**Desktop automatic screw fastening machine**

**Who and why**
- Contract assemblers of small electronics drive M2 screws by hand all day. Screws get missed or stand proud.
- Jobs change every few weeks, and machines run two shifts.

**What it must do**
- Drive M2 x 6 pan-head screws (ISO 7045), steel or stainless, to 0.15 N m.
- Average one screw in 5 s or less.
- Report a missing screw, and any that stands 0.8 mm proud.
- Repeat its position within 0.1 mm.
- Let the operator change one job while another is being driven.

**Work and neighbours**
- Jobs up to 130 x 175 mm, with screws 30 to 45 mm above the mounting face.
- 5 kg per job, fixture included. Tools up to 3 kg.
- First housings: 69.6 x 63.6 mm with four screws, and 23.6 x 33.6 mm with one. Both are 12 mm thick.
- Customers' screw feeder: 126 wide, 200 deep, 155 mm high. It offers a screw 16.5 mm behind its front edge, 76 mm up.

**Site**
- Bench space 850 wide x 750 mm deep, under a shelf at 700 mm.
- 70 kg at most.
- 220 V, 450 W; compressed air at 0.5 MPa.
- Indoors, with plastic dust and dropped screws.

**Safety**
- Emergency stop to ISO 13850. No tool may drop when power fails.
- Fingers kept out of drive nips.
- The flat top of the base takes a leaning hand, 200 N.

**Business**
- 300 a year. Mid-priced: cost matters, but downtime costs the customer more.
- The maker is a small automation builder. It has no budget for moulds or press tools, and two fitters assemble with hand tools.

---

**What the screw asks for**

The screw is tiny, so the forces at the bit are small. The machine is sized by moving masses and by time. I allow 3 m/s² and 500 mm/s. The farthest hole is about 225 mm from the feeder, so a traverse takes 0.225/0.5 + 0.5/3 = 0.6 s. Six millimetres of M2 thread is 15 turns, or 0.9 s at 1,000 rpm. With two traverses and about 1.5 s of vertical moves, a cycle is near 4 s against the 5 s allowed.

**Who moves, the head or the work?**

A bridge running over fixed jobs would carry its beam and drive, about 12 kg, and up to 9 kg of head. That is 21 x 3 = 63 N, nearly all of the 70 N that one motor of my size gives while running. With a fixed bridge, X moves only the head (9 x 3 = 27 N) and each job rides on its own front-to-back table (6.5 x 3 = 20 N). A single table would be cheaper, but the driver would stand idle during every reload. So I take two tables, with the feeder between them.

The feeder and its cradle put the tables at 159 mm either side of the middle. Each table is 152 x 196 mm, so its outer edge lies at 235 mm, and X gets 500 mm of travel. Half the travel, half the carriage, a buffer and a spacer make 250 + 50 + 10 + 30 = 340 mm. The base is therefore 680 mm wide, and 35 mm uprights outside it make 750 mm. Y travels 300 mm. At the front end even a 220 mm fixture stands clear ahead of the driver, where hands can reach it.

**One drive, four times**

A ball screw of 10 mm lead would need 3,000 rpm for 500 mm/s, where a stepper has little torque left. A 24-tooth pulley of 3 mm pitch moves 72 mm a turn and needs 417 rpm. Its pitch radius is 11.46 mm, so 0.8 N m running gives 70 N and 1.2 N m holding gives 105 N. At 6,400 microsteps a turn, one step is 0.011 mm.

Z is the tight axis. A 3 kg tool with slide and floats is about 4.7 kg, so lifting takes 4.7 x (9.8 + 3) = 60 N. Two tension springs help with 6 N at the top and 29 N at the bottom. A power-off brake of 1.3 N m holds 113 N at the belt against 46 N of weight.

X and Z run on pairs of 12 mm miniature rails, Y on 15 mm ones. Even with all 9 kg at the bit, 155 mm ahead of the X rails, the moment is 13.7 N m. Over rails 64 mm apart that is 214 N, or 107 N a block, which is little for this size. Polyurethane buffers end X and Y. A 9 kg head at 0.5 m/s brings 1.1 J; I estimate 2.6 mm of squash and a peak near 900 N.

**Picking, driving and checking**

A magnetic bit won't hold stainless screws, so I use suction. At 0.8 bar over the 3 mm throat it pulls 0.57 N on a screw weighing a few thousandths of a newton. A vacuum switch tells whether the screw is there.

Nozzle and driver float separately on one short rail, each under its own spring. Z goes 5.3 mm past the nozzle's landing. Before the screw turns, its 6 mm length holds the nozzle up as well, so the float may need up to 11.3 mm; I give 12. A seated screw leaves the driver 4.5 mm up, and a flag cuts a light beam at 5 mm, so a screw 0.5 mm proud is caught. The bought driver's clutch is set to 0.15 N m.

The bit has no Y axis, so the feeder stands in a cradle with slots that bring its pick-up point under the bit.

**Keeping dust and screws off the guides**

Each Y unit is an extruded bed with a crowned cover over it. The saddle runs beneath, and two cheeks reach up past the cover's sides to carry the table. Dropped screws land on the cover. The X carriage reaches round its beam cover in the same way.

**How the pieces are made**

At 300 a year, moulds and press tools are out, but extrusion dies are affordable. Six 6063 sections serve as front, beam, beam cover, upright, Y bed and Y cover. They bring screw ports and channels that would otherwise be milled from solid. Rail seats and datum edges are milled afterwards, because an extruded face isn't true enough for paired rails.

The beam is a closed box behind the guides. Taking only two 48 x 4 mm flanges 96 mm apart, I is about 0.88 million mm⁴, and 90 N at mid-span of 680 mm bends it 0.01 mm.

Frame, saddles, tables and head plates are milled from 6061 plate. Sheet covers are laser-cut steel, flat or folded, and powder coated. Fixtures and lids are phenolic laminate, which is kind to plastic housings. Axles, spring posts, nozzle and clamp nuts are turned stainless.

**Power, cables and air**

Four drives at 3 A, the board at 1 A and the brake at 0.2 A make 13.2 A at 24 V, or 317 W. Driver and feeder add 45 W. At 85 % supply efficiency that is 426 W from the mains. The emergency stop drops a contactor that feeds drives, brake and driver supply.

Electrics lie under the deck sheets, and air parts sit outside on the rear panel. The head's four cables and two air tubes climb inside the left upright and run through a drag chain behind the beam.

**Building and servicing it**

The base frame is dowelled and bolted, then takes feet, electrics and the two finished Y units. Panels and decks follow. The left upright goes on, the beam's dowels are pushed into it, and the right upright closes the bridge. Head, chain and covers come last.

Belts are tightened by a jack screw at the idler and locked with a nut. On X these are reached through plugged holes, on Z under the idler guard, and on Y with the front profile off. The head's cover is in two halves, which meet behind the driver with a gap of 0.5 mm. Three side screws hold each half, and with them out it comes off sideways while cap, cables and chain stay. On the left the top screw also holds the loom clip, and the loom is lifted about 60 mm to let the half out beneath it.

**Check against the brief**

The changes called for below aren't in the model that follows yet, and it can't be released without the guard under nips.

- Screw and torque: the driver covers 0.15 N m. To be tested on the real housings.
- 5 s a screw: about 4 s by calculation. To be tested.
- Two shifts: life isn't shown. At 4 s a screw, 16 hours bring 14,400 cycles, for which springs, belts, chain and driver must be checked.
- Missing screws: to be tested with the vacuum switch. Proud screws: caught at 0.5 mm by geometry, to be tested on real housings. The check measures from the taught height, so a housing 0.5 mm too tall raises a false alarm, and one more than 0.3 mm low can hide a 0.8 mm fault. The 0.1 mm allowed for repeatability comes off that. ISO 7045 also lets the recess depth vary by 0.3 mm, so the height must be taught on each batch of screws. Can the buyer keep housings and recesses together within the 0.2 mm left? If not, each housing's height must be measured before driving, which takes cycle time, so the 5 s must then be checked again. That doesn't cure the recesses: if they alone vary by more than 0.2 mm within a batch, closer-made screws are needed.
- 0.1 mm repeatability: to be tested. There are no encoders, so a lost step stays unseen until the next homing. On X and Y the load inertia is some 30 to 40 times the rotor's, which is why the ramps stay at 3 m/s².
- Changing one job during work: the two tables allow it, but it isn't met until the guard keeps loading hands away from the running head. Each lid nut needs up to 15 mm of thread, about 19 turns, which is slow, so the studs must lose the 7 mm they don't need.
- Job size and screw height: met for reach, with 224 of X's 250 mm and 88 of Y's 150 mm used either way; the table is 152 x 196 mm. A held screw passes 60 mm above the table at most, so a 45 mm job leaves 15 mm for lid and clamps, and the 25 mm studs of the first fixtures would be too tall on it. The first jobs use only the top 41 mm of Z's 100. The full stroke is free only beside tables and feeder. The lower stop screw shortens it by 26 mm at most, so taught points and soft limits must protect the work.
- Housings and feeder: met, with pockets of 70 x 64 and 24 x 34 mm, 12 mm deep, and 126.4 x 200.4 mm in the cradle.
- 5 kg and 3 kg: the tables meet theirs on calculated force. Z is to be tested, because it keeps only about 10 N at the top before friction and spring help.
- Bench space: met without the guard called for under nips. The machine is 750 mm over the uprights, plus a few millimetres where the chain bends with the head far right; about 660 mm deep with pendant and regulator, which leaves 90 of the 750 mm for mains plug and air hose; and about 640 mm high at the chain's worst position. A head cover in one piece would rise to about 830 mm as it lifts out, 130 mm too high for the shelf, so for that service the machine would have to be pulled forward. At 60 kg it could tip off the bench's edge, so the cover is split into two halves that come off sideways.
- 70 kg: about 60 kg estimated without the guard, to be weighed with it.
- 450 W: 426 W calculated, to be measured.
- Air at 0.5 MPa: a regulator, valve and ejector make the suction. To be tested.
- Dust and dropped screws: covers and the guide blocks' wipers are the only seals. The fan draws air in through open slots, which need filter mats. To be tested.
- Emergency stop: to be tested to ISO 13850. Z's brake holds by calculation.
- Nips: to be tested with a finger probe. X and Y belts run under covers, and Z's lower nip has its own guard. There is no fence, and a table can push with 105 N, so each site needs a risk assessment. The machine must get a guard with interlocked doors that lets one table be reloaded while the head and the other table run out of reach. Its room, weight and cost have to be worked out.
- Leaning hand: met on the steel decks: 200 N on a 100 mm strip across the widest gap, 174 mm, gives 84 MPa, and DC01 yields at 140 or more. The crowned Y covers clear the saddles by only 1.5 mm and aren't for leaning on. A hand can still land there, so they need a stiffer section.
- Volume and price: no moulds or press tools, but six dies to pay for. Not costed. Hand tools suffice only if clinch nuts and standoffs, which need a press, come fitted.

design.py (build123d, millimetres) builds the pieces and their assembly, and ends with product, the parts list, where each made piece names the folder of its shop programs. Its other words: bodies: what moves as one, the first standing still; joins: how the copies of a body hold; joints: a tree, each at 0 in the pose drawn; stops: copies that meet at the end of a range; loops: pins that close a linkage; couples: gears, screws, belts and cables; springs: their two ends; cables: drawn only; order: each copy with the way it comes from, and how far; show: about six seconds of the product at work; prop: only held or worked on; carries: the load of its use; yearly: how many are made in a year; spec: the ratings, loads, sizes and flows of such a product; drives: what moves each axis; tools: tool points with their payload. Part 1 of 4:

FILE: design.py
"""Twin-table desktop screw fastening robot: fixed bridge (X, Z), two tables (Y1, Y2), vacuum pick-up."""

import math
from contextlib import contextmanager
from functools import cache

from build123d import *


RIGHT, LEFT, REAR, FRONT, UP, DOWN = (1, 0, 0), (-1, 0, 0), (0, 1, 0), (0, -1, 0), (0, 0, 1), (0, 0, -1)
CUT, ORIGIN, SIDES = Mode.SUBTRACT, [(0, 0, 0)], (-1, 1)


def both(size, about=0):
    return (about - size, about + size)


def row(count, pitch, about=0):
    return tuple(about + pitch * (k - (count - 1) / 2) for k in range(count))


def grid(*axes):
    """Every point that the x, y and z values give; each is one number or several."""
    xs, ys, zs = (a if isinstance(a, tuple) else (a,) for a in axes)
    return [(x, y, z) for x in xs for y in ys for z in zs]


# Metric screws
PITCH = {3: 0.5, 4: 0.7, 5: 0.8, 6: 1, 8: 1.25, 10: 1.5}
CLEAR = {3: 3.4, 4: 4.5, 5: 5.5, 6: 6.6, 8: 9, 10: 11}
COUNTERBORE = {3: 6.5, 4: 8, 6: 11}
CLINCH = {3: (4.2, 6.3, 1.5), 4: (5.4, 7.9, 2)}  # self-clinching nuts: hole, body, height
DRILL_POINT, LEAD_IN = 0.3, 0.5
# Dowels ISO 2338 m6 in H7 holes: diameter, length, and the depth of the hole that they stay in
DOWELS, DOWEL_LEAD, REAM_STOCK = {"Frame dowel": (6, 16, 10), "Dowel": (4, 12, 6), "Gusset dowel": (3, 10, 5.5)}, 0.3, 0.2
DOWEL_SLIP, DOWEL_PLAY = 0.6, 0.02  # the room of a pair's second dowel along and across its slot
PORT_GAP = 64  # degrees that an extruded screw port is open
DATUM_H, SEAT_CUTTER = 1.5, 20  # the edge that a rail or block is pushed against, and the run-out of a rail's seat
# The screw that the robot is tooled for, ISO 7045 M2 x 6, tightened to 0.15 N m in a pilot hole: head, feed slot, pilot
WORK_HEAD, FEED_SLOT, WORK_PILOT = (4, 1.6), 2.2, 1.6

# Base: y runs back from the deck's front edge
SHELL, THIN = 2, 1.5
BASE_HALF, BASE_REAR, BASE_Z, DECK_Z = 340, 522, 26, 156
INSIDE, FLOOR_Z = BASE_HALF - SHELL, BASE_Z + SHELL
DECK_T, DECK_FRONT, DECK_MARGIN = 2.5, 13, 6
NOSE, CHIN_Y, CHIN_Z, SILL_Y, FRONT_WALL = 48, -25, 66.5, -2, 3
FRONT_PORTS, FRONT_PORT_WAYS = [(3, 149), (-40, 108.5), (-18, 33)], (-30, 0, 45)
FOOT_X, FOOT_Y, FOOT_D = 284, (15, 480), 58
FRAME_T, FRAME_TOP = 12, DECK_Z - DECK_T
FRAME_X = INSIDE - FRAME_T
CROSS_Y, CROSS_SCREW_Z, CROSS_DOWEL_Z, CROSS_BOTTOM_X = (120, 394), (45, 120), (58, 107), both(104)
FOOT_BLOCK_H, FOOT_SCREW_Y = 16, both(8)
SIDE_SCREWS, CORNER_SCREWS = [(y, z) for y in (135, 378) for z in (40, 140)], [(503, 60), (503, 140)]
BOTTOM_SCREW_Y, BOTTOM_REAR, REAR_SCREW_Z = (60, 200, 330, 445), 500, (45, 120)
LOOM_WINDOW = (440, 101, 44, 42)  # y, z, width, height of the way into the upright
FAN, FAN_SCREW, FAN_T = (0, 96), 35.75, 25  # 80 mm fan
INLET, EARTH, REGULATOR, PENDANT_GLAND = (280, 95), (280, 58), (170, 100), (-290, 80)  # on the rear panel
REAR_GROMMETS = {"suction": (-215, 44), "gauge": (-215, 100), "leads": (-70, 78)}
DECK_GROMMET, GLAND_D, LINER_T = (-50, 495), 12, 0.8
FRAME_EARTH, TRAY_EARTH, FRONT_EARTH, LUG_T, LUG_END, TOOTHED_T = (492, 58), (205, 90, 0), (225, -8, BASE_Z + FRONT_WALL), 0.8, (14, 0, 2), 0.5

# Controls
SLOPE = Plane((0, 0, DECK_Z), RIGHT, (0, -1, 1)).location * Pos(0, -31.5, 0)
UNDERCUT = Plane((0, CHIN_Y, CHIN_Z), RIGHT, (0, CHIN_Z - DECK_Z + NOSE, -NOSE - CHIN_Y)).location
CHIN = Plane((0, CHIN_Y, 50), RIGHT, FRONT).location
BUTTON_X, STOP_X, RESET_X, ROCKER_X, SERIAL_X, USB_X = (81, 132, 183, 285), 234, 174, 256, -254, -182
BUTTON_D, STOP_D, ROCKER_HOLE = 19, 22, (28, 22)
SERIAL_SCREWS, USB_SCREWS = both(12.5), both(15)  # DE-9 and panel USB-A
JACK_POST_D, JACK_POST_PITCH = 2.85, 0.635  # 4-40 UNC
KEYPAD, KEYPAD_SIZE = SLOPE * Pos(-77, 0, 0), (111, 42)
KEYPAD_POSTS, PANEL_DEPTH, PANEL_BOARD, BOARD_T = grid(both(52), both(17.5), 0), 8, (114, 44), 1.6
DIGITS, DIGITS_SIZE, LAMP, KEY_SIZE = (-32, 8), (32, 12), (43.5, 12), (9, 7.5)
ORANGE_KEYS = [(-43.5, -8), (-32, -8), (-20.5, -8), (43.5, 3), (43.5, -8)]
BLUE_KEYS = [(2.5, 9), (2.5, -2), (16, 3), (16, -8), (29.5, 9), (29.5, -2)]
PANEL_PLUG = (-8, 0)
PENDANT_AT, PENDANT_T, PENDANT_STUDS, HANGER_SCREWS = (-293, -52, 62), 26, grid(both(15), 0, 118), grid(both(18), 22, 0)
PENDANT_HANGER_T = 3
PENDANT_JOG = [(-22, 89), (-22, 81), (-22, 73), (-7, 89), (-7, 78), (7, 83), (7, 73), (22, 89), (22, 78)]

# Electrics: length, width, height, and x, y and turn of each copy. All stand under the three decks, clear of the Y beds
TRAY, TRAY_SIZE, TRAY_POSTS, POST_H = Pos(0, 257, 38), (644, 246), grid(both(215) + both(95), both(115), 0), 10
BAY_X = 277
TRAY_UNITS = {"Stepper drive": ((118, 34, 76), [(x, 62, 90) for x in row(4, 42)]), "Main supply": ((220, 62, 31), [(-290, 0, 90)]), "Fuse block": ((76, 24, 40), [(-245, 20, 90)]),
              "Driver supply": ((110, 88, 45), [(BAY_X, 66, 90)]), "Presenter supply": ((76, 28, 51), [(BAY_X, -8, 0)]),
              "Contactor": ((66, 45, 56), [(BAY_X, -50, 0)]), "Terminal rail": ((76, 42, 40), [(BAY_X, -99, 0)])}
FLOOR, FLOOR_UNITS = Pos(0, 0, FLOOR_Z), {"Earth bar": ((76, 12, 16), [(BAY_X, 430, 0)])}
TERMINALS = {"Stepper drive": row(9, 10), "Main supply": row(3, 10, -85) + row(4, 10, 80), "Fuse block": row(6, 9), "Driver supply": row(6, 10), "Presenter supply": row(5, 10),
             "Contactor": row(5, 10), "Terminal rail": row(10, 5.5), "Earth bar": row(6, 9)}
TERMINAL_IN, EAR, EAR_HOLE = 6, 8, 3
# Air parts, outside on the rear panel and seen from behind
BACK, AIR_PORT = Plane((0, BASE_REAR, 0), LEFT, REAR).location, 24
AIR_Z, SWITCH_Z = (REAR_GROMMETS[tube][1] for tube in ("suction", "gauge"))
AIR_UNITS = {"Valve": ((70, 22, 36), [(0, AIR_Z, 0)]), "Ejector": ((60, 20, 30), [(80, AIR_Z, 0)]),
             "Vacuum filter": ((56, 22, 30), [(155, AIR_Z, 0)]), "Vacuum switch": ((46, 30, 32), [(160, SWITCH_Z, 0)])}
BOARD, BOARD_SIZE, BOARD_POSTS = TRAY * Pos(0, -62, POST_H - SHELL), (160, 110), grid(both(75), row(3, 50), 0) + grid(0, both(50), 0)
BOARD_PLUGS = {"power": (-61, 46, 0), "x drive": (-41, 46, 0), "z drive": (-18, 46, 0), "y1 drive": (18, 46, 0), "y2 drive": (41, 46, 0), "fan": (61, 46, 0),
               "x home": (-62, -46, 0), "y1 home": (-47, -46, 0), "y2 home": (-32, -46, 0), "head": (-15, -46, 0), "vacuum": (13, -46, 0), "presenter": (27, -46, 0), "buttons": (52, -46, 0),
               "valve": (72, 34, 90), "contactor": (72, 16, 90), "driver": (58, 16, 90), "pendant": (-72, 26, 90), "serial": (-72, -15, 90), "usb": (-72, -32, 90), "panel": (40, -12, 0),
               "brake": (72, -16, 90), "brake feed": (72, -30, 90)}

# Belt drive of every axis: x runs from the motor to the idler, z from the motor's face along its shaft
MOTOR_W, MOTOR_L, MOTOR_PILOT, MOTOR_FLANGE, SHAFT_D = 56.4, 56, 38.1, 5, 8  # NEMA 23
MOTOR_SCREWS, MOTOR_SOCKET = both(23.57), (0, -MOTOR_W / 2 - 8, -35)
BRAKE_D, BRAKE_L, BRAKE_SOCKET = 54, 38, (-8, -30, -70)
TEETH, BELT_PITCH, BELT_W = 24, 3, 15  # HTD 3M
LEAD = TEETH * BELT_PITCH
TIP_R, BACK_R, TOOTH_R, TOOTH_D, BELT_Z = 11.08, 12.3, 10.8, 1.7, 11
MOUNT_T, CARRIER_Z = 8, 29
PULLEY_Z, FLANGE_D, HUB_SCREW_Z = (9.5, 27.5), 28, 6
BEARING_W, SPACER_W = 5, 3.5
AXLE_SPIGOT, AXLE_STUD, AXLE_RELIEF, AXLE_TOP, JACK_Z, TAKE_UP = 7, -8, (-0.5, 1.5), 24.5, 4.5, 3
CLAMP_TEETH, CLAMP_SIDE, CLAMP_SCREWS, FLAG_SCREWS = 11, -1, grid(both(5), 3.25, 0), both(11)
CLAMP_SLIT, CLAMP_MOUTH, CLAMP_DEPTH = both(0.55, (TIP_R + BACK_R) / 2), BELT_Z - 1, BELT_W + 1.3
FLAG_Z, FLAG_TIP, SENSOR_SCREWS = 25, 26.5, grid(6, both(4), 0)
HOME_WAY, HOME_WAY_L, WAY_W = (-1, 0), 14, 7  # the slot under a home sensor passes a JST XH plug of three poles
BUFFER, LARGE_BUFFER, BUFFER_PAIR = (8, 5), (10, 10), both(18)  # diameter and height: one at the top of Z, and a pair at each end of X and Y
# Miniature guides: rail width, height and hole pitch; block width, length and assembled height; block holes along and across, and their depth
MGN12, MGN15 = (12, 8, 25, 27, 45.4, 13, 20, 20, 3.5), (15, 10, 40, 32, 42.1, 16, 20, 25, 4)

# Y units: from the middle of the bed's underside
TABLE_X, BIT_Y, BED_Z = 159, 266, 138
Y_TRAVEL, Y_POSE, BED_HALF, BED_W = 300, -148, 253, 60
Y_RAIL_X, Y_RAIL_L, Y_BLOCK_Y, Y_PAD = 37, 430, both(40), CARRIER_Z - MGN15[5]
Y_SEAT_X, Y_SEAT_L = both(Y_RAIL_X + (SEAT_CUTTER - MGN15[0]) / 2), Y_RAIL_L + 2
Y_DRIVE, Y_SPAN = Plane((0, 206, 0), FRONT, UP).location, 414
BED_SCREW_X, DECK_SCREW_Y = both(50.5), row(4, 150)
Y_COVER_HALF, Y_COVER_PORTS, Y_END_SCREWS, END_PLATE_T = 62, grid(both(57), 0, 44), grid(both(45.5), 0, 26.5), 3
Y_CROWN = [(Y_COVER_HALF, 49, 2.5), (0, 52.5, 800), (-Y_COVER_HALF, 49, 2.5)]
END_BLOCK_T, END_BLOCK_Z, Y_BUFFER_Z = 8, (Y_PAD + DATUM_H, 37), 32
SADDLE_HALF, SADDLE_T, CHEEK_X, CHEEK_H, CHEEK_SCREW_Y = 90, 6, 70, 18, (-70, -30, 30, 70)
SADDLE_SUNK, SADDLE_RELIEF, SADDLE_STOP_Y = 1.5, (28, 36), BED_HALF - END_BLOCK_T - LARGE_BUFFER[1] - Y_TRAVEL / 2
TABLE_SIZE, TABLE_T, TABLE_GRID = (152, 196), 8, 20
FIXTURE_OUTLINE, FIXTURE_H, LID_T, FIXTURE_IN, POCKET_DEPTH = (95, 220, 4), 30, 10, 30, 12
FIXTURE_DOWEL_Y = (-90, 70)  # uneven, so that a fixture fits one way only
LEFT_NESTS, LEFT_POCKET, LEFT_STUD_Y = grid(0, (-56, 46), 0), (70, 64), (-96, 0)
RIGHT_NESTS, RIGHT_POCKET, RIGHT_STUD_Y = grid(both(20), row(4, 52), 0), (24, 34), both(52)
WORK_HOLES = grid(both(20), both(15), 0)

# Presenter and its cradle: from the middle of the presenter's lower front edge
PRESENTER_HALF, PRESENTER_L, PRESENTER_H, STEP_Y, STEP_Z, CRADLE_T = 63, 200, 155, 50, 76, 10
DISC_Y, NOTCH_R = 27.5, 11  # the disc's middle, and the circle of the screws in its notches
PRESENTER = Pos(0, BIT_Y - DISC_Y + NOTCH_R, DECK_Z + CRADLE_T)
CRADLE_BLOCKS = [Pos(0, -7.7, 0), Pos(0, PRESENTER_L + 7.7, 0), *(Pos(x, 75, 0) * Rot(0, 0, 90) for x in both(PRESENTER_HALF + 7.7))]
CRADLE_BLOCK_SCREWS, CRADLE_SCREWS, PRESENTER_SCREWS = grid(both(25), 0, 0), grid(both(71), (10, 190), 0), grid(both(45), 100, 0)

# Bridge: from the middle of the beam, between the uprights
BRIDGE = Pos(0, 440, 470)
UPRIGHT_W, UPRIGHT_HALF, UPRIGHT_WALL = 35, 45, 8
BEAM_HALF, BEAM_WALL, BEAM_LIP, BEAM_FRONT, WEB_Y = 50, 4, 3, -40, -3
UPRIGHT_WINDOW, LOOM_OUTLET, UPRIGHT_END = (36, 50, 7, (20.5, 0)), (14, 52, 4.5, (-16, 0)), 5  # the cables' ways: sizes, corner radius and middle; the narrow walls
BEAM_BOLTS, BASE_BOLTS, ACCESS_D = grid(0, (4, 25), both(39)), grid(0, both(25), (-400, -340)), 14
BEAM_DOWELS, BASE_DOWELS = grid(0, -10, both(33)), grid(0, both(34), -370)
CAP_PORTS = grid(27.5, both(37.5), 0)
X_TRAVEL, X_RAIL_L, RAIL_GAUGE, BLOCK_PAIR = 500, 600, both(32), both(23.5)
X_SPAN, X_SEAT_Z, X_SEAT_L = 612, both(RAIL_GAUGE[1] - (SEAT_CUTTER - MGN12[0]) / 2), X_RAIL_L + 2
X_DRIVE = Plane((X_SPAN / 2, WEB_Y, 0), LEFT, FRONT).location
X_PAD_Y, CARRIAGE_Y = WEB_Y - CARRIER_Z + MGN12[5], WEB_Y - CARRIER_Z
CARRIAGE_HALF, CARRIAGE_T, CARRIAGE_DEPTH, CARRIAGE_SCREWS = 50, 7, 24, grid(both(45), 0, both(45))
X_STOP_Y, X_STOP_L = -36, BASE_HALF - X_TRAVEL / 2 - CARRIAGE_HALF - LARGE_BUFFER[1]
X_COVER_HALF, X_COVER_T, X_COVER_SCREWS = 364, 6, grid(both(360), 0, both(15))
X_HOOD_SCREWS, X_HATCH = grid((240, 325), UPRIGHT_HALF, both(42.5)), (232, 336)
TROUGH_X, TROUGH_SCREWS = (-285, 330), grid(row(6, 96, -30), UPRIGHT_HALF, 37)

# Drag chain 15 x 40: x and z of its pins
CHAIN_Y, CHAIN_HALF, CHAIN_PITCH, CHAIN_H, CHAIN_BEND, CHAIN_CAMBER = 515, 20, 27, 20, 42, 1.8
CHAIN_START, CHAIN_END, LYING_LINKS, ROLLING_LINKS = (-237, 530), (45, 616.5), 10, 17
CHAIN_SET = {1: 0.3, ROLLING_LINKS - 1: 1.5}  # degrees that the first and last hinges stay bent
CHAIN_SCREWS, CHAIN_SIDE = grid(22, both(12), -CHAIN_H / 2), CHAIN_HALF + 5
LANES = {"suction": (-15.7, 6), "gauge": (-8.4, 6), "driver": (-1.1, 6), "z motor": (5.6, 5), "brake": (11.4, 4), "sensors": (16.7, 4)}  # y from its middle and diameter, 1.2 apart

# Head: from the bit's axis at the cover's lower edge
HEAD = Pos(0, BIT_Y, 361)
HEAD_HALF, HEAD_H, HEAD_FRONT, HEAD_REAR, HOOD_REAR = 52, 234, 30, 118, 219.5
NOTCH, HEAD_SCREW_Z = (65, 21), row(3, 82, 117)
HEAD_CAP_SCREW_X, HOOD_SCREW_X, TONGUE_HALF, GUARD_SCREWS = both(34), both(12), 20, grid(both(14), HEAD_REAR, 4)
NUT_ROOM = 13  # the guard's edge clears the Z idler's nut at full take-up
Z_RANGE, Z_SPAN = (-90, 10), 186
Z_DRIVE = Plane((0, HEAD_REAR, 200), DOWN, FRONT).location
Z_RAIL_L, Z_RAIL_Z, Z_BLOCK_Z, Z_CLAMP = 200, 109, 147, 63
PLATE_Y, Z_PAD_Y, SLIDE_REAR = HEAD_REAR - MOUNT_T, HEAD_REAR - CARRIER_Z + MGN12[5], HEAD_REAR - CARRIER_Z
SLIDE_HALF, SLIDE_T, SLIDE_SHOULDER, SLIDE_TOP, SLIDE_SUNK = 33.5, 8, 101, 195, 3
SLIDE_Y = SLIDE_REAR - SLIDE_T
Z_STOP_X, Z_STOP_Z, Z_STOP_REACH, Z_STOP_SCREWS = -42.5, (4, 214), 25, both(3.75)
RETURN_X, RETURN_Y, RETURN_Z, ANCHOR_D = both(44), 70, (106, 226), 5
RETURN_SPRING = {"wire": 0.9, "outer": 10, "active_coils": 72, "free_length": 82, "fitted_length": RETURN_Z[1] - RETURN_Z[0] - ANCHOR_D, "ends": "hooks"}
BRACKET_T, BRACKET_X, BRACKET_Z, HOOD_SPACER_L = 2.5, 43, (192, 218), HOOD_REAR - THIN - HEAD_REAR
HOOD_WAY, PLATE_WAY, PLATE_WAY_L = (-36, 200), (-30, 215), 11  # cable ways, which pass the sensors' plugs
JUNCTION, JUNCTION_SIZE, JUNCTION_PORTS = Plane((-43, HEAD_REAR, 178), UP, REAR).location, (36, 14, 14), row(3, 6)

# Floating driver and nozzle, behind the cover
FLOAT, FLOAT_RAIL_L, FLOAT_RAIL_Z, HOLDER_Y, HOLDER_T = 12, 125, 63.5, SLIDE_Y - MGN12[5], 7
NOZZLE_BLOCK_Z, DRIVER_BLOCK_Z, NOZZLE_SEAT, DRIVER_SEAT, SEAT_T, ARM_HALF = 27, 86, 8, 106, 6, MGN12[3] / 2
POST_Y, SPRING_L, BRIDGE_T, BRIDGE_SCREW_X = 48, 46, 8, both(29.5)
DRIVER_SPRING = {"wire": 1.1, "outer": 12, "active_coils": 14, "free_length": 63, "fitted_length": SPRING_L, "ends": "closed"}
NOZZLE_SPRING = {"wire": 0.8, "outer": 11.5, "active_coils": 14, "free_length": 59, "fitted_length": SPRING_L, "ends": "closed"}
SHELF_HALF, SHELF_Z, GUSSET_T, SHELF_SCREW_Y, PINCH_Y = 25.5, (-12, 1), 5, (-8, 30), 16.7
SHELF_MID = sum(SHELF_Z) / 2
SHELF_DOWEL_Y, PLATE_DOWEL_Z = (-14.5, 23.5), both(17, DRIVER_BLOCK_Z)
HEIGHT_FLAG = Plane((-SHELF_HALF - GUSSET_T, SLIDE_Y, DRIVER_BLOCK_Z), UP, FRONT).location
HEIGHT_TRIP, RAISED_SCREW = 5, 0.5  # the driver's float at which its flag cuts the beam, and how far a screw then stands proud
HEIGHT_SENSOR = HEIGHT_FLAG * Pos(FLAG_TIP + HEIGHT_TRIP, 0.5, 0)
DRIVER_D, NECK_D, DRIVER_TOP, BIT_D, BIT_TIP = 33, 26, 159, 4, -104.5
HANGER_Y, HANGER_W, HANGER_T, HANGER_SCREW_X, HANGER_TOP, RING_Z = 25, 20, 8, both(5.5), NOZZLE_SEAT - SEAT_T + 1, (-65, -57)
NOZZLE_TIP, NOZZLE_THREAD, NOZZLE_BODY, NOZZLE_PLAY, PORT_Z, PORT_X, ELBOW_X = -106, 10, 13, 0.75, -80, 5, 16
BUSH_D, BUSH_L, BIT_WAY, THROAT, HEAD_POCKET, HEAD_SUNK = 5.5, 10, BIT_D + 0.3, 3, tuple(v + 0.1 for v in WORK_HEAD), 0.8
PLUG_H, FERRITE = 55, Pos(-52, 0, 237) * Rot(0, -4, 0)
TIE_W, TIES = 3.6, (Pos(-62, -12, 211) * Rot(-18, -38, 0), Pos(-3, -25, 63) * Rot(0, -8, 0))
CLIP_SCREW, CLIP_D, CLIP_W, CLIP_T, CLIP_DROP = (-HEAD_HALF, HEAD_REAR - MOUNT_T / 2, HEAD_SCREW_Z[-1]), 13, 10, 1, 18
CLIP_EYE, CLIP_PLACES = (-CLIP_D / 2 - CLIP_T, 0, -CLIP_DROP), {"suction": 15, "driver": 135, "gauge": 255}  # degrees round the eye


# ---------------------------------------------------------------- features

def at(point, way):
    return Plane(point, z_dir=way).location


def spot(place, point):
    return tuple(round(v, 4) for v in (place * Pos(point)).position)


def spots(place, points):
    return [spot(place, p) for p in points]


def heading(place, way):
    return tuple(round(a - b, 4) for a, b in zip(spot(place, way), spot(place, (0, 0, 0))))


def block(xs, ys, zs, mode=Mode.ADD):
    """A box between two values of x, y and z."""
    with Locations((sum(xs) / 2, sum(ys) / 2, sum(zs) / 2)):
        Box(*(abs(b - a) for a, b in (xs, ys, zs)), mode=mode)


def oblong(w, h, r=0, about=(0, 0)):
    """Corners of a rectangle with the corner radius r."""
    return [(about[0] + u * w / 2, about[1] + v * h / 2, r) for u, v in ((-1, -1), (1, -1), (1, 1), (-1, 1))]


def mirrored(half):
    """A half outline completed about its second axis."""
    return [*half, *((-c[0], *c[1:]) for c in reversed(half))]


def folded(t, r, *line):
    """Corners of a sheet t thick along its middle line, with the inner bend radius r."""
    runs = [(Vector(b) - Vector(a)).normalized() for a, b in zip(line, line[1:])]
    faces = {1: [], -1: []}
    for point, a, b in zip(line, [runs[0], *runs], [*runs, runs[-1]]):
        out, turn = Vector(UP).cross(a + b) * (t / 2 / (1 + a.dot(b))), a.cross(b).Z
        for side in SIDES:
            faces[side].append((point[0] + side * out.X, point[1] + side * out.Y, 0 if abs(turn) < 1e-6 else r if side * turn > 0 else r + t))
    return faces[-1] + faces[1][::-1]


def sketch(plane, corners):
    """A closed outline through corners (u, v) or (u, v, radius)."""
    with BuildSketch(plane) as outline:
        Polygon(*(c[:2] for c in corners), align=None)
        for r in sorted({c[2] for c in corners if len(c) > 2 and c[2]}):
            fillet([v for v in outline.vertices() if any(c[2:] == (r,) and math.dist(c[:2], (v.X, v.Y)) < 1e-4 for c in corners)], r)
    return outline.sketch


def prism(axis, span, corners, mode=Mode.ADD, place=Location()):
    """An outline extruded over a span of X (corners are y, z), Y (x, z) or Z (x, y)."""
    plane, way = {"X": (Plane.YZ, RIGHT), "Y": (Plane.XZ, REAR), "Z": (Plane.XY, UP)}[axis]
    start = Plane(place * Pos(Vector(way) * span[0]) * plane.location)
    extrude(sketch(start, corners), span[1] - span[0], dir=start.z_dir * plane.z_dir.dot(Vector(way)), mode=mode)


@cache
def spun(*profile):
    with BuildPart() as round_part:
        revolve(sketch(Plane.XZ, list(dict.fromkeys([(0, profile[0][1]), *((d / 2, z) for d, z in profile), (0, profile[-1][1])]))), Axis.Z)
    return round_part.part


def turned(points, way, *profile, mode=Mode.ADD):
    """A profile of (diameter, height) revolved about the way through each point."""
    with Locations(*(at(p, way) for p in points)):
        add(spun(*profile), mode=mode)


def rod(points, way, d, span, mode=Mode.ADD):
    turned(points, way, (d, span[0]), (d, span[1]), mode=mode)


def drill(points, way, d, depth):
    """Holes into a face that looks along the way."""
    rod(points, way, d, (-depth, 0), CUT)


def guide_hole(points, way, d, depth):
    """Holes with a lead-in for what is put into them."""
    turned(points, way, (d + 2 * LEAD_IN, 0), (d, -LEAD_IN), (d, -depth), mode=CUT)


def tap(points, way, m, depth):
    """Blind threads, with the tap drill three pitches deeper."""
    core = round(m - PITCH[m], 1)
    floor = depth + 3 * PITCH[m]
    turned(points, way, (m, 0), (m, -depth), (core, -depth), (core, -floor), (0, -floor - DRILL_POINT * core), mode=CUT)


def dowel_seat(points, way, dowel):
    """Blind reamed holes that hold a dowel."""
    d, _, depth = DOWELS[dowel]
    core, floor = d - REAM_STOCK, depth + 0.5
    turned(points, way, (d + 2 * DOWEL_LEAD, 0), (d, -DOWEL_LEAD), (d, -depth), (core, -depth), (core, -floor), (0, -floor - DRILL_POINT * core), mode=CUT)


def dowel_pair(points, way, dowel, depth):
    """Through the piece that two dowels locate: a reamed hole for the first, and for the second a slot that points at it."""
    d, (first, second) = DOWELS[dowel][0], points
    turned([first], way, (d + 2 * DOWEL_LEAD, 0), (d, -DOWEL_LEAD), (d, -depth), mode=CUT)
    neck, width = Plane(second, Vector(second) - Vector(first), way).offset(-DOWEL_LEAD), d + DOWEL_PLAY
    with BuildSketch(neck) as slot:
        SlotCenterToCenter(DOWEL_SLIP, width)
    extrude(slot.sketch, DOWEL_LEAD - depth, mode=CUT)
    extrude(slot.sketch, DOWEL_LEAD, taper=-45, mode=CUT)


def screw_port(axis, span, centre, m, toward):
    """An extruded groove at the core size, open toward an angle in the section and tapped at both ends."""
    way, point = {"X": (RIGHT, (0, *centre)), "Y": (REAR, (centre[0], 0, centre[1])), "Z": (UP, (*centre, 0))}[axis]
    lips = [tuple(Vector(centre) + Vector(8, 0).rotate(Axis.Z, angle))[:2] for angle in both(PORT_GAP / 2, toward)]
    prism(axis, span, [centre, *lips], CUT)
    core, depth = m - PITCH[m], 2 * m + 2
    turned([point], way, (m, span[0]), (m, span[0] + depth), (core, span[0] + depth), (core, span[1] - depth), (m, span[1] - depth), (m, span[1]), mode=CUT)


def counterbore(points, way, m, sunk, depth):
    turned(points, way, (COUNTERBORE[m], 0), (COUNTERBORE[m], -sunk), (CLEAR[m], -sunk), (CLEAR[m], -depth), mode=CUT)


def countersink(points, way, m, depth, sunk=0):
    """For ISO 10642 heads."""
    rim = 2.24 * m + 2 * sunk
    turned(points, way, (rim, 0), (CLEAR[m], (CLEAR[m] - rim) / 2), (CLEAR[m], -depth), mode=CUT)


def slots(plane, points, length, width, depth, angle=0):
    with BuildSketch(plane) as outline:
        with Locations(*points):
            SlotOverall(length, width, rotation=angle)
    extrude(outline.sketch, depth, mode=CUT)


def home_place(clamp_at, side):
    """The home sensor of a belt drive, whose beam the flag cuts as the clamp comes to clamp_at."""
    return Pos(clamp_at + side * (FLAG_TIP - 3.5), CLAMP_SIDE - 0.5, MOUNT_T) * Rot(0, 0, 90 - 90 * side)


X_CLAMP, Y_CLAMP = X_SPAN / 2, Y_DRIVE.position.Y - Y_POSE
X_EDGE, Y_EDGE, Z_EDGE = X_DRIVE.position.X + BASE_HALF, Y_DRIVE.position.Y + BED_HALF, Z_DRIVE.position.Z
X_HOME, Y_HOME, Z_HOME = home_place(X_CLAMP + X_TRAVEL / 2, 1), home_place(Y_DRIVE.position.Y + Y_TRAVEL / 2, 1), home_place(Z_CLAMP - Z_RANGE[1], -1)


def drive_seats(drive, span, edge, home, thickness):
    """Motor pilot and threads, the idler's slot with the jack screw's way from the edge, and the home sensor's threads and lead slot."""
    way = heading(drive, DOWN)
    drill(spots(drive, ORIGIN), way, MOTOR_PILOT + 0.1, MOUNT_T)
    drill(spots(drive, grid(MOTOR_SCREWS, MOTOR_SCREWS, 0)), way, 4, thickness)
    slots(Plane(drive), [(span, 0)], AXLE_SPIGOT + 0.1 + 2 * TAKE_UP, AXLE_SPIGOT + 0.1, MOUNT_T)
    drill(spots(drive, grid(edge, 0, JACK_Z)), heading(drive, RIGHT), CLEAR[3], edge - span)
    drill(spots(drive * home, SENSOR_SCREWS), heading(drive, UP), 3, MOUNT_T)
    slots(Plane(drive * home), [HOME_WAY], HOME_WAY_L, WAY_W, -MOUNT_T, 90)


def rail_holes(guide, length, about=0):
    return row(math.ceil(length / guide[2]), guide[2], about)


def block_holes(guide, places, height=0):
    return [p for place in places for p in spots(place, grid(both(guide[6] / 2), both(guide[7] / 2), guide[5] + height))]


Y_BLOCKS = [Pos(x, y, -MGN15[5]) * Rot(0, 0, 90) for x in both(Y_RAIL_X) for y in Y_BLOCK_Y]
X_BLOCKS = [Plane((x, MGN12[5], z), RIGHT, FRONT).location for z in RAIL_GAUGE for x in BLOCK_PAIR]
Z_BLOCKS = [Plane((x, Z_PAD_Y, Z_BLOCK_Z + z), UP, FRONT).location for x in RAIL_GAUGE for z in BLOCK_PAIR]
NOZZLE_BLOCK, DRIVER_BLOCK = (Plane((0, SLIDE_Y, z), UP, FRONT).location for z in (NOZZLE_BLOCK_Z, DRIVER_BLOCK_Z))


def ear_holes(size):
    return grid(both(size[0] / 2 - EAR_HOLE), 0, 0)


def stand(x, y, turn):
    return Pos(x, y, 0) * Rot(0, 0, turn)


def unit_holes(units):
    return [p for size, places in units.values() for place in places for p in spots(stand(*place), ear_holes(size))]


# ---------------------------------------------------------------- base

def make_right_frame_side():
    """A bare pad between the covers seats the upright."""
    rear = BASE_REAR - SHELL
    with BuildPart() as side:
        prism("X", (0, FRAME_T), [(0, FLOOR_Z), (rear - 3, FLOOR_Z), (rear, FLOOR_Z + 3), (rear, FRAME_TOP), (DECK_FRONT + 2, FRAME_TOP), (0, 128)])
        for y, width in ((70, 60), (195, 110), (319, 110)):
            prism("X", (0, FRAME_T), oblong(width, 66, 10, (y, 90)), CUT)
        block((FRAME_T, FRAME_T + SHELL), both(UPRIGHT_HALF - UPRIGHT_END, BRIDGE.position.Y), (54, FRAME_TOP))
        prism("X", (0, FRAME_T + SHELL), oblong(*LOOM_WINDOW[2:], 7, LOOM_WINDOW), CUT)
        dowel_seat(spots(BRIDGE * Pos(FRAME_T + SHELL, 0, 0), BASE_DOWELS), RIGHT, "Frame dowel")
        for y in CROSS_Y:
            dowel_pair(grid(FRAME_T, y, CROSS_DOWEL_Z), RIGHT, "Frame dowel", FRAME_T)
        counterbore(grid(FRAME_T, CROSS_Y, CROSS_SCREW_Z), RIGHT, 6, 6.5, FRAME_T)
        counterbore([(FRAME_T, y + dy, FLOOR_Z + FOOT_BLOCK_H / 2) for y in FOOT_Y for dy in FOOT_SCREW_Y], RIGHT, 6, 6.5, FRAME_T)
        drill(spots(BRIDGE, BASE_BOLTS), LEFT, 8, FRAME_T + SHELL)
        drill([(0, *p) for p in (*SIDE_SCREWS, *CORNER_SCREWS, FRAME_EARTH)], LEFT, 4, FRAME_T)
        tap([(FRAME_T / 2, BIT_Y + y, FRAME_TOP) for y in DECK_SCREW_Y], UP, 3, 7)
        tap(grid(FRAME_T / 2, BOTTOM_SCREW_Y, FLOOR_Z), DOWN, 4, 10)
        tap(grid(FRAME_T / 2, rear, REAR_SCREW_Z), REAR, 4, 10)
    return side.part


def other_hand(piece):
    with BuildPart() as twin:
        mirror(piece, Plane.YZ)
    return twin.part


def make_left_frame_side():
    return other_hand(make_right_frame_side())


def make_cross_plate():
    with BuildPart() as plate:
        block(both(FRAME_X), both(FRAME_T / 2), (FLOOR_Z, BED_Z))
        for x in row(3, 208):
            prism("Y", both(FRAME_T / 2), oblong(180, 64, 10, (x, 82)), CUT)
        for side in SIDES:
            tap(grid(side * FRAME_X, 0, CROSS_SCREW_Z), (side, 0, 0), 6, 17)
            dowel_seat(grid(side * FRAME_X, 0, CROSS_DOWEL_Z), (side, 0, 0), "Frame dowel")
            dowel_seat(grid(side * TABLE_X, 0, BED_Z), UP, "Frame dowel")
            tap([(side * TABLE_X + x, 0, BED_Z) for x in BED_SCREW_X], UP, 5, 14)
        tap(grid(CROSS_BOTTOM_X, 0, FLOOR_Z), DOWN, 4, 10)
    return plate.part


def make_foot_block():
    reach = FRAME_X - FOOT_X
    with BuildPart() as foot_block:
        block((-11, reach), both(15), (0, FOOT_BLOCK_H))
        drill(ORIGIN, DOWN, 10, FOOT_BLOCK_H)
        tap(grid(reach, FOOT_SCREW_Y, FOOT_BLOCK_H / 2), RIGHT, 6, 17)
    return foot_block.part


def make_foot():
    with BuildPart() as foot:
        revolve(sketch(Plane.XZ, [(0, 0), (FOOT_D / 2, 0, 1), (FOOT_D / 2, 3), (FOOT_D / 2 - 1, 4), (FOOT_D / 2 - 1, 11.5, 4), (8, 17), (5, 17), (5, 49), (4, 50), (0, 50)]), Axis.Z)
    return foot.part


BOTTOM_SCREWS = grid(both(FRAME_X + FRAME_T / 2), BOTTOM_SCREW_Y, 0) + grid(CROSS_BOTTOM_X, CROSS_Y, 0)
REAR_SCREWS = grid(both(FRAME_X + FRAME_T / 2), 0, REAR_SCREW_Z)
FAN_SCREWS = grid(both(FAN_SCREW, FAN[0]), 0, both(FAN_SCREW, FAN[1]))
INLET_SCREWS, REGULATOR_SCREWS = grid(both(18), 0, 0), grid(both(14), 0, 30)


def make_bottom_panel():
    with BuildPart() as panel:
        block(both(INSIDE), (SILL_Y + 0.5, BOTTOM_REAR - 0.5), (0, SHELL))
        drill(BOTTOM_SCREWS, DOWN, CLEAR[4], SHELL)
        drill(grid(both(FOOT_X), FOOT_Y, 0), DOWN, CLEAR[10], SHELL)
        drill([(x, y, 0) for x, y, _ in spots(TRAY, TRAY_POSTS)] + unit_holes(FLOOR_UNITS), DOWN, CLINCH[3][0], SHELL)
    return panel.part


def make_rear_panel():
    with BuildPart() as panel:
        prism("X", both(INSIDE), folded(SHELL, SHELL, (BOTTOM_REAR - BASE_REAR, BASE_Z + SHELL / 2), (-SHELL / 2, BASE_Z + SHELL / 2), (-SHELL / 2, FRAME_TOP)))
        drill(REAR_SCREWS + FAN_SCREWS, REAR, CLEAR[4], SHELL)
        for x in row(9, 8):
            slots(Plane.XZ, [(FAN[0] + x, FAN[1])], round(2 * math.sqrt(38 ** 2 - x ** 2)), 5, SHELL, 90)
        prism("Y", (-SHELL, 0), oblong(27.5, 31.5, 2, INLET), CUT)  # IEC 60320 C14 with fuse drawer
        drill(spots(Pos(INLET[0], 0, INLET[1]), INLET_SCREWS), REAR, CLEAR[3], SHELL)
        drill(spots(Pos(REGULATOR[0], 0, REGULATOR[1]), REGULATOR_SCREWS), REAR, CLINCH[4][0], SHELL)
        drill(spots(Pos(0, -BASE_REAR, 0) * BACK, unit_holes(AIR_UNITS)), REAR, CLINCH[3][0], SHELL)
        for (x, z), d in ((EARTH, 4), (PENDANT_GLAND, GLAND_D + 0.3), *((point, ACCESS_D) for point in REAR_GROMMETS.values())):
            drill(grid(x, 0, z), REAR, d, SHELL)
        for x, _, _ in CRADLE_SCREWS[::2]:  # the centre deck's nuts slide out through these
            prism("Y", (-SHELL, 0), oblong(10, 9, 1, (x, FRAME_TOP)), CUT)
    return panel.part


KEY_OPENINGS = [oblong(KEY_SIZE[0] + 1, KEY_SIZE[1] + 1, 3, key) for key in ORANGE_KEYS + BLUE_KEYS]
FRONT_OUTLINE = [(0, DECK_Z, 6), (-NOSE, DECK_Z - NOSE, 6), (CHIN_Y, CHIN_Z, 2), (CHIN_Y, BASE_Z, 3)]


def make_front_profile():
    """An extrusion with three screw ports."""
    inner = CHIN_Y + FRONT_WALL
    under = lambda s, depth=FRONT_WALL: spot(UNDERCUT, (0, s, -depth))[1:]
    slope = lambda s, depth=FRONT_WALL: spot(SLOPE, (0, s, -depth))[1:]
    with BuildPart() as front:
        prism("X", both(INSIDE), [(DECK_FRONT, DECK_Z), *FRONT_OUTLINE, (SILL_Y, BASE_Z), (SILL_Y, BASE_Z + FRONT_WALL), (inner + 8, BASE_Z + FRONT_WALL, 1), (inner + 8, 37, 3), (inner, 37, 1),
                                  (*under(0.776), 5), (*under(37), 1), (*under(37, 10.5), 2), (*slope(-27, 8.5), 2), (*slope(-27), 1), (*slope(25), 1), (*slope(25, 11), 3),
                                  (7, 145, 2), (7, DECK_Z - FRONT_WALL, 1), (DECK_FRONT, DECK_Z - FRONT_WALL)])
        for port, toward in zip(FRONT_PORTS, FRONT_PORT_WAYS):
            screw_port("X", both(INSIDE), port, 4, toward)
        drill([FRONT_EARTH], UP, 4, FRONT_WALL)
        normal = Plane(SLOPE).z_dir
        rod(spots(SLOPE, grid(BUTTON_X, 0, 0)), normal, BUTTON_D + 0.2, (-4, 1), CUT)
        rod(spots(SLOPE, grid(STOP_X, 0, 0)), normal, STOP_D + 0.3, (-4, 1), CUT)
        rod(spots(KEYPAD, KEYPAD_POSTS), normal, 4.2, (-4, 1), CUT)
        for opening in (oblong(DIGITS_SIZE[0] + 2, DIGITS_SIZE[1] + 2, 2.5, DIGITS), *KEY_OPENINGS):
            prism("Z", (-4, 1), opening, CUT, KEYPAD)
        rod(spots(KEYPAD, [LAMP]), normal, CLEAR[3], (-4, 1), CUT)
        rod(spots(UNDERCUT * Pos(PENDANT_AT[0], 0, 0), HANGER_SCREWS), Plane(UNDERCUT).z_dir, CLEAR[4], (-4, 1), CUT)
        drill(spots(CHIN, grid(RESET_X, 0, 0)), FRONT, BUTTON_D + 0.2, FRONT_WALL)
        for x, size in ((ROCKER_X, ROCKER_HOLE), (SERIAL_X, (20, 11.4)), (USB_X, (16, 8))):
            prism("Z", (-FRONT_WALL, 0), oblong(*size, 2.2, (x, 0)), CUT, CHIN)
        drill(spots(CHIN * Pos(SERIAL_X, 0, 0), grid(SERIAL_SCREWS, 0, 0)), FRONT, 3.2, FRONT_WALL)
        drill(spots(CHIN * Pos(USB_X, 0, 0), grid(USB_SCREWS, 0, 0)), FRONT, CLEAR[3], FRONT_WALL)
    return front.part


COVER_GAP = both(UPRIGHT_HALF + 0.5, BRIDGE.position.Y)


def make_side_cover():
    """It ends before the upright, and comes off by itself."""
    with BuildPart() as cover:
        prism("X", both(SHELL / 2), [*FRONT_OUTLINE, (COVER_GAP[0], BASE_Z, 1), (COVER_GAP[0], DECK_Z, 1)])
        drill([(SHELL / 2, *p) for p in FRONT_PORTS + SIDE_SCREWS], RIGHT, CLEAR[4], SHELL)
        slots(Plane.YZ.offset(-SHELL / 2), [(y, 90) for y in row(9, 11, 319)], 50, 4, SHELL, 90)  # air inlet
    return cover.part


def make_corner_cover():
    """Behind the upright"""
    with BuildPart() as cover:
        prism("X", both(SHELL / 2), [(COVER_GAP[1], DECK_Z, 1), (COVER_GAP[1], BASE_Z, 1), (BASE_REAR, BASE_Z, 4), (BASE_REAR, DECK_Z, 2)])
        drill([(SHELL / 2, *p) for p in CORNER_SCREWS], RIGHT, CLEAR[4], SHELL)
    return cover.part


CENTRE_DECK_HALF = TABLE_X - BED_W - 0.5
OUTER_DECK_HALF = (INSIDE - TABLE_X - BED_W - 0.5) / 2


def deck_screws(half):
    return grid(both(half - DECK_MARGIN), DECK_SCREW_Y, 0)


def deck_sheet(half):
    block(both(half), (DECK_FRONT - BIT_Y, BASE_REAR - BIT_Y), (-DECK_T, 0))
    countersink(deck_screws(half), UP, 3, DECK_T)


def make_outer_deck():
    with BuildPart() as deck:
        deck_sheet(OUTER_DECK_HALF)
    return deck.part


def make_centre_deck():
    with BuildPart() as deck:
        deck_sheet(CENTRE_DECK_HALF)
        drill(spots(Pos(0, PRESENTER.position.Y - BIT_Y, 0), CRADLE_SCREWS), UP, CLINCH[4][0], DECK_T)
        drill(grid(DECK_GROMMET[0], DECK_GROMMET[1] - BIT_Y, 0), UP, ACCESS_D, DECK_T)
    return deck.part


def make_pendant_hanger():
    """Behind the pendant"""
    t = PENDANT_HANGER_T
    low, high = (spot(UNDERCUT, (0, s, t / 2))[1:] for s in (12, 40))
    y, stud_z = PENDANT_AT[1] + t / 2, PENDANT_AT[2] + PENDANT_STUDS[0][2]
    knee = low[1] + (y - low[0]) * (high[1] - low[1]) / (high[0] - low[0])
    with BuildPart() as hanger:
        prism("X", both(30), folded(t, t, low, (y, knee), (y, stud_z + 10)))
        slots(Plane.XZ.offset(-y - t), [(x, stud_z + 12.5) for x, _, _ in PENDANT_STUDS], 30, 5.8, 2 * t, 90)
        rod(spots(UNDERCUT, HANGER_SCREWS), Plane(UNDERCUT).z_dir, CLEAR[4], (-1, t + 1), CUT)
    return hanger.part


# ---------------------------------------------------------------- electrics and air

def make_tray():
    with BuildPart() as tray:
        prism("Z", (-SHELL, 0), oblong(*TRAY_SIZE, 4))
        drill(TRAY_POSTS, UP, CLEAR[3], SHELL)
        drill([(x, y, 0) for x, y, _ in spots(TRAY.inverse() * BOARD, BOARD_POSTS)] + unit_holes(TRAY_UNITS), UP, CLINCH[3][0], SHELL)
        drill([TRAY_EARTH], UP, CLINCH[4][0], SHELL)
    return tray.part


def bare_board(size, posts):
    with BuildPart() as board:
        prism("Z", (0, BOARD_T), oblong(*size))
        drill(posts, DOWN, 3.2, BOARD_T)
    return board.part


def make_motion_board():
    return bare_board(BOARD_SIZE, BOARD_POSTS)


def make_panel_board():
    return bare_board(PANEL_BOARD, KEYPAD_POSTS)


def eared_case(size):
    """A case on a foot plate with a screw ear at each end."""
    length, width, height = size
    block(both(length / 2), both(width / 2), (0, SHELL))
    prism("Z", (SHELL, height), oblong(length - 2 * EAR, width, 1.5))
    drill(ear_holes(size), DOWN, CLEAR[3], SHELL)


def make_vented_unit(name):
    """A stepper drive or a supply, with its terminals on top."""
    length, width, height = size = TRAY_UNITS[name][0]
    with BuildPart() as unit:
        eared_case(size)
        slots(Plane.XY.offset(height), [(x, -7) for x in row((length - 24) // 9, 9)], width - 20, 4, -3, 90)
        block(both(length / 2), both(0.75, width / 2 - 13), (height - 6, height), CUT)
        drill(grid(TERMINALS[name], width / 2 - TERMINAL_IN, height), UP, 2, 3)
    return unit.part


def make_switchgear(name):
    """A contactor, or a row of terminals or fuses."""
    _, width, height = size = (TRAY_UNITS | FLOOR_UNITS)[name][0]
    poles = TERMINALS[name]
    with BuildPart() as unit:
        eared_case(size)
        for a, b in zip(poles, poles[1:]):
            block(both(0.4, (a + b) / 2), both(width / 2), (0.75 * height, height), CUT)
        drill(grid(poles, tuple(set(both(width / 2 - TERMINAL_IN))), height), UP, 2, 4)
    return unit.part


def make_junction():
    """Three keyed sockets: the two sensors of the head, and their cable."""
    height = JUNCTION_SIZE[2]
    with BuildPart() as junction:
        eared_case(JUNCTION_SIZE)
        for x in JUNCTION_PORTS:
            block(both(1.8, x), both(4.5), (height - 5, height), CUT)
            block((x, x + 2.6), both(1), (height - 5, height), CUT)
    return junction.part


def make_earth_lug():
    with BuildPart() as lug:
        rod(ORIGIN, UP, 8, (0, LUG_T))
        block((0, LUG_END[0]), both(1.5), (0, LUG_T))
        rod([LUG_END], LEFT, 3.6, (0, 7))
        drill(ORIGIN, DOWN, 4.3, LUG_T)
    return lug.part


def make_toothed_washer():
    with BuildPart() as washer:
        add(make_ring(4.3, 8, TOOTHED_T))
        with PolarLocations(4, 11):
            Box(2, 0.4, 4 * TOOTHED_T, mode=CUT)
    return washer.part


def make_air_unit(name):
    """A valve, ejector or filter with a push-in port at each end, or the vacuum switch with one port and its trimmer."""
    length, width, height = size = AIR_UNITS[name][0]
    with BuildPart() as unit:
        eared_case(size)
        rod(ORIGIN, UP, 14, (height, height + 6))
        rod(grid(0, 0, AIR_PORT), RIGHT, 3, (0 if name == "Vacuum switch" else -length / 2, length / 2), CUT)
        if name == "Vacuum switch":
            drill(grid(0, 0, height + 6), UP, 4, 1.5)
    return unit.part


def make_regulator():
    """The elbow on its inlet takes the 8 mm supply hose from the rear."""
    axis, elbow = grid(0, AIR_PORT, 0), grid(34, AIR_PORT, 0)
    with BuildPart() as regulator:
        block(both(20), (0, SHELL), (-15, 36))
        prism("Z", both(15), oblong(40, 40, 5, (0, 22)))
        turned(axis, UP, (8, -78), (8, -70), (24, -66), (32, -54), (32, 0), (18, 0), (18, 40), (16, 42))
        turned(grid(0, 42, 0), REAR, (12, 0), (12, 3), (30, 3), (30, 14))
        rod(axis, RIGHT, 14, both(32))
        turned(elbow, REAR, (13, -9), (16, -7.5), (16, 22), (12, 22), (12, 24), (15, 24), (15, 26))
        rod(axis, RIGHT, 5, both(32), CUT)
        turned(elbow, REAR, (6, -4), (6, 8), (8, 8), (8, 26), mode=CUT)
        drill(REGULATOR_SCREWS, FRONT, CLEAR[4], SHELL)
    return regulator.part


def make_fan():
    with BuildPart() as fan:
        prism("Z", (0, FAN_T), oblong(80, 80, 4))
        drill(ORIGIN, DOWN, 76, FAN_T)
        rod(ORIGIN, UP, 32, (0, 23))
        block(both(39), both(2), (0, 3))
        block(both(2), both(39), (0, 3))
        with Locations((0, 0, 13)), PolarLocations(25, 7):
            Box(23, 18, 1.2, rotation=(45, 0, 0))
        drill(grid(both(FAN_SCREW), both(FAN_SCREW), 0), DOWN, CLEAR[4], FAN_T)
    return fan.part


def make_mains_inlet():
    with BuildPart() as inlet:
        prism("Y", (0, 3), oblong(44, 35, 5))
        prism("Y", (-26, 0), oblong(27, 31, 2))
        prism("Y", (-14, 3), mirrored([(12, -3), (12, 8), (7, 13)]), CUT)
        for x, z in ((-7, 3), (0, 7), (7, 3)):
            block(both(1, x), (-14, 0), both(2, z))
        block(both(11), (2, 3), (-14, -6), CUT)
        drill(INLET_SCREWS, FRONT, CLEAR[3], 3)
    return inlet.part


def make_grommet(wall):
    with BuildPart() as grommet:
        turned(ORIGIN, UP, (15, 2), (17, 1), (17, 0), (ACCESS_D, 0), (ACCESS_D, -wall), (16, -wall), (ACCESS_D, -wall - 2))
        rod(ORIGIN, UP, 11, (-wall - 2, 2), CUT)
    return grommet.part


def make_gland():
    with BuildPart() as gland:
        add(make_nut(GLAND_D, 15, 3.5))
        turned(ORIGIN, UP, (GLAND_D, -8), (GLAND_D, 5.5), (16.8, 5.5), (16.8, 16), (12, 22))
        rod(ORIGIN, UP, 6.5, (-8, 22), CUT)
    return gland.part

def make_liner(window, depth):
    """Rubber strip round an opening that the loom passes."""
    w, h, r = window[:3]
    with BuildPart() as liner:
        prism("Z", (0, depth), oblong(w, h, r))
        prism("Z", (0, depth), oblong(w - 2 * LINER_T, h - 2 * LINER_T, r - LINER_T), CUT)
    return liner.part


def make_hole_plug():
    with BuildPart() as plug:
        turned(ORIGIN, UP, (14, 0.8), (16, 0.4), (16, 0), (13.9, 0), (13.9, -BEAM_WALL), (14.7, -BEAM_WALL), (13, -8))
        drill(ORIGIN, UP, 12, 8)
        block(both(1), both(8), (-8, 0), CUT)
        block(both(8), both(1), (-8, 0), CUT)
    return plug.part


# ---------------------------------------------------------------- controls

def make_keypad_overlay():
    with BuildPart() as overlay:
        prism("Z", (0, 0.5), oblong(*KEYPAD_SIZE, 3))
        prism("Z", (0, 0.5), oblong(DIGITS_SIZE[0] + 0.6, DIGITS_SIZE[1] + 0.6, 0.5, DIGITS), CUT)
        for opening in KEY_OPENINGS:
            prism("Z", (0, 0.5), opening, CUT)
        drill([(*LAMP, 0)], DOWN, CLEAR[3], 0.5)
    return overlay.part


def make_key():
    with BuildPart() as key:
        block(both(3), both(3), (0, 3.5))
        rod(ORIGIN, UP, 3.5, (3.5, 5.5))
        prism("Z", (5.5, PANEL_DEPTH + 1.2), oblong(*KEY_SIZE, 2.5))
    return key.part


def make_digit_display(size, height, pitch):
    with BuildPart() as display:
        prism("Z", (0, height), oblong(*size, 0.5))
        top = Plane.XY.offset(height)
        slots(top, [(x, y) for x in row(3, pitch) for y in row(3, 4.2)], 4, 0.9, -0.2)
        slots(top, [(x + dx, y) for x in row(3, pitch) for dx in both(2.6) for y in both(2.1)], 3.4, 0.9, -0.2, 90)
    return display.part


def make_lamp():
    return spun((3, 0), (3, PANEL_DEPTH), (1.5, PANEL_DEPTH + 1))


def make_push_button():
    with BuildPart() as button:
        turned(ORIGIN, UP, (14.5, 2.4), (15.5, 2), (15.5, 0.8), (16.3, 0.8), (16.3, 2), (19, 2), (22.5, 0.5), (22.5, 0), (BUTTON_D, 0), (BUTTON_D, -16), (17, -16), (17, -30))
        for x in both(3):
            block(both(0.4, x), both(1.4), (-36, -30))
    return button.part


def make_stop_switch():
    return spun((12, 9), (12, 7), (23, 7), (26, 2), (26, 0), (STOP_D, 0), (STOP_D, -14), (20, -14), (20, -36))


def make_stop_mushroom():
    with BuildPart() as mushroom:
        revolve(sketch(Plane.XZ, [(0, 9), (10, 9), (15, 12), (15, 19, 3), (5, 21, 15), (0, 21)]), Axis.Z)
    return mushroom.part


def make_rocker_case():
    w, h = (v - 0.2 for v in ROCKER_HOLE)
    with BuildPart() as case:
        prism("Z", (0, 2), oblong(32, 26, 1.5))
        prism("Z", (-20, 0), oblong(w, h, 2.2))
        block(both(11.5), both(8), (-6, 2), CUT)
        for side in SIDES:
            prism("Y", both(4), [(side * w / 2, -FRONT_WALL), (side * (w / 2 + 0.6), -FRONT_WALL), (side * w / 2, -9)])
            block((side * (w / 2 - 1.8), side * (w / 2 - 0.9)), both(5), (-14, -1), CUT)
    return case.part


def make_rocker():
    with BuildPart() as rocker:
        prism("Y", both(8), [(-11.3, -6), (11.3, -6), (11.3, 6), (0, 3, 20), (-11.3, 2.5)])
    return rocker.part


def dee(w, h):
    return mirrored([(w / 2 - h * math.tan(math.radians(10)), -h / 2, 2), (w / 2, h / 2, 2)])


def make_serial_shell():
    """DE-9 to IEC 60807-3, mounted from behind, with two riveted nuts."""
    with BuildPart() as shell:
        prism("Z", (-1, 0), oblong(30.8, 12.5, 1))
        prism("Z", (0, 6), dee(16.9, 7.9))
        prism("Z", (-10, -1), dee(19.3, 10.7))
        prism("Z", (0, 6), dee(16.1, 7.1), CUT)
        rod(grid(SERIAL_SCREWS, 0, 0), DOWN, 5, (0, 4))
        drill(grid(SERIAL_SCREWS, 0, 0), UP, JACK_POST_D, 4)
    return shell.part


def make_jack_post():
    with BuildPart() as post:
        add(make_nut(JACK_POST_D, 4.75, 3.2))
        turned(ORIGIN, UP, (JACK_POST_D, 0.4), (JACK_POST_D, -7.6), (2.1, -8))
    return post.part


def make_serial_insert():
    with BuildPart() as insert:
        prism("Z", (0, 6.2), dee(16.1, 7.1))
        drill(grid(row(5, 2.77), 1.42, 6.2) + grid(row(4, 2.77), -1.42, 6.2), UP, 1.1, 5)
    return insert.part


def make_usb_socket():
    """USB-A"""
    with BuildPart() as socket:
        prism("Z", (-8, 0), oblong(38, 11, 5))
        prism("Z", (-24, -8), oblong(19, 11, 2))
        prism("Z", (0, FRONT_WALL + 0.5), oblong(14.5, 7, 1.5))
        block(both(6.25), both(2.56), (-5, 4), CUT)
        block(both(5.5), (0.3, 2.1), (-5, FRONT_WALL))
        drill(grid(USB_SCREWS, 0, 0), UP, 3, 8)
    return socket.part


PENDANT_OUTLINE = mirrored([(40, 0, 7), (41, 50, 300), (39, 106, 14), (57, 114, 10), (57, 191, 9)])
PENDANT_BEZEL, PENDANT_SCREEN, PENDANT_FOIL = oblong(101, 61, 2, (0, 151)), oblong(88, 51, 0, (0, 151)), oblong(70, 99, 2, (0, 53.5))


def pendant_keys(jog):
    if jog:
        return [oblong(11, 6.5, 2, key) for key in PENDANT_JOG]
    columns, lines = row(5, 12.4), row(7, 8, 38.5)
    return [oblong(10.8, 6.5, 1.5, (x, z)) for x in columns for z in lines if x < columns[-1] or z > lines[1]] + [oblong(10.8, 14.5, 1.5, (columns[-1], lines[0] + 4))]


def make_pendant_shell():
    with BuildPart() as shell:
        prism("Y", (-PENDANT_T, 0), PENDANT_OUTLINE)
        fillet(shell.edges().group_by(Axis.Y)[0] + shell.edges().group_by(Axis.Y)[-1], 3)
        for recess in (PENDANT_BEZEL, PENDANT_FOIL):
            prism("Y", (-PENDANT_T, 2 - PENDANT_T), recess, CUT)
        rod(grid(both(41.5), 0, row(9, 7, 50)), FRONT, 3, (5, PENDANT_T - 5), CUT)
        turned(PENDANT_STUDS, REAR, (5, 0), (5, PENDANT_HANGER_T + 0.5), (9, PENDANT_HANGER_T + 0.5), (9, PENDANT_HANGER_T + 2.5))
    return shell.part


def make_pendant_face(outline, openings=()):
    with BuildPart() as face:
        prism("Y", (0.4 - PENDANT_T, (1 if len(openings) > 1 else 2) - PENDANT_T), outline)
        for opening in openings:
            prism("Y", (-PENDANT_T, 0), opening, CUT)
    return face.part


def make_pendant_mat(jog):
    with BuildPart() as mat:
        block(both(33), (1 - PENDANT_T, 2 - PENDANT_T), (68, 96) if jog else (8, 67.5))
        for key in pendant_keys(jog):
            prism("Y", (-0.6 - PENDANT_T, 1 - PENDANT_T), key)
    return mat.part


def make_pendant_plug():
    with BuildPart() as plug:
        prism("Y", both(7), mirrored([(6, -20, 2), (13, -16, 2), (13, 0)]))
        turned(ORIGIN, DOWN, (10, 19), (9, 27), (6, 28), (6, 31))
        rod(grid(both(10), 0, 0), DOWN, 5.5, (14, 24))
    return plug.part


# ---------------------------------------------------------------- belt drive and guides

def make_stepper_stator(braked=False):
    with BuildPart() as stator:
        prism("Z", (-MOTOR_L, 0), oblong(MOTOR_W, MOTOR_W, 4))
        for x, y, _ in grid(both(28), both(28), 0):
            prism("Z", (-MOTOR_L, -MOTOR_FLANGE), oblong(19, 19, 4.5, (x, y)), CUT)
        turned(ORIGIN, UP, (MOTOR_PILOT, 0), (MOTOR_PILOT, 1.2), (MOTOR_PILOT - 0.8, 1.6))
        drill(grid(MOTOR_SCREWS, MOTOR_SCREWS, 0), UP, CLEAR[4], MOTOR_FLANGE)
        turned(ORIGIN, UP, (SHAFT_D + 0.05, 2), (SHAFT_D + 0.05, -9.9), (35.4, -9.9), (35.4, -46.1), (SHAFT_D + 0.05, -46.1), (SHAFT_D + 0.05, -MOTOR_L if braked else -54), mode=CUT)
        block(both(8), (MOTOR_SOCKET[1], -MOTOR_W / 2), both(5, MOTOR_SOCKET[2]))
    return stator.part
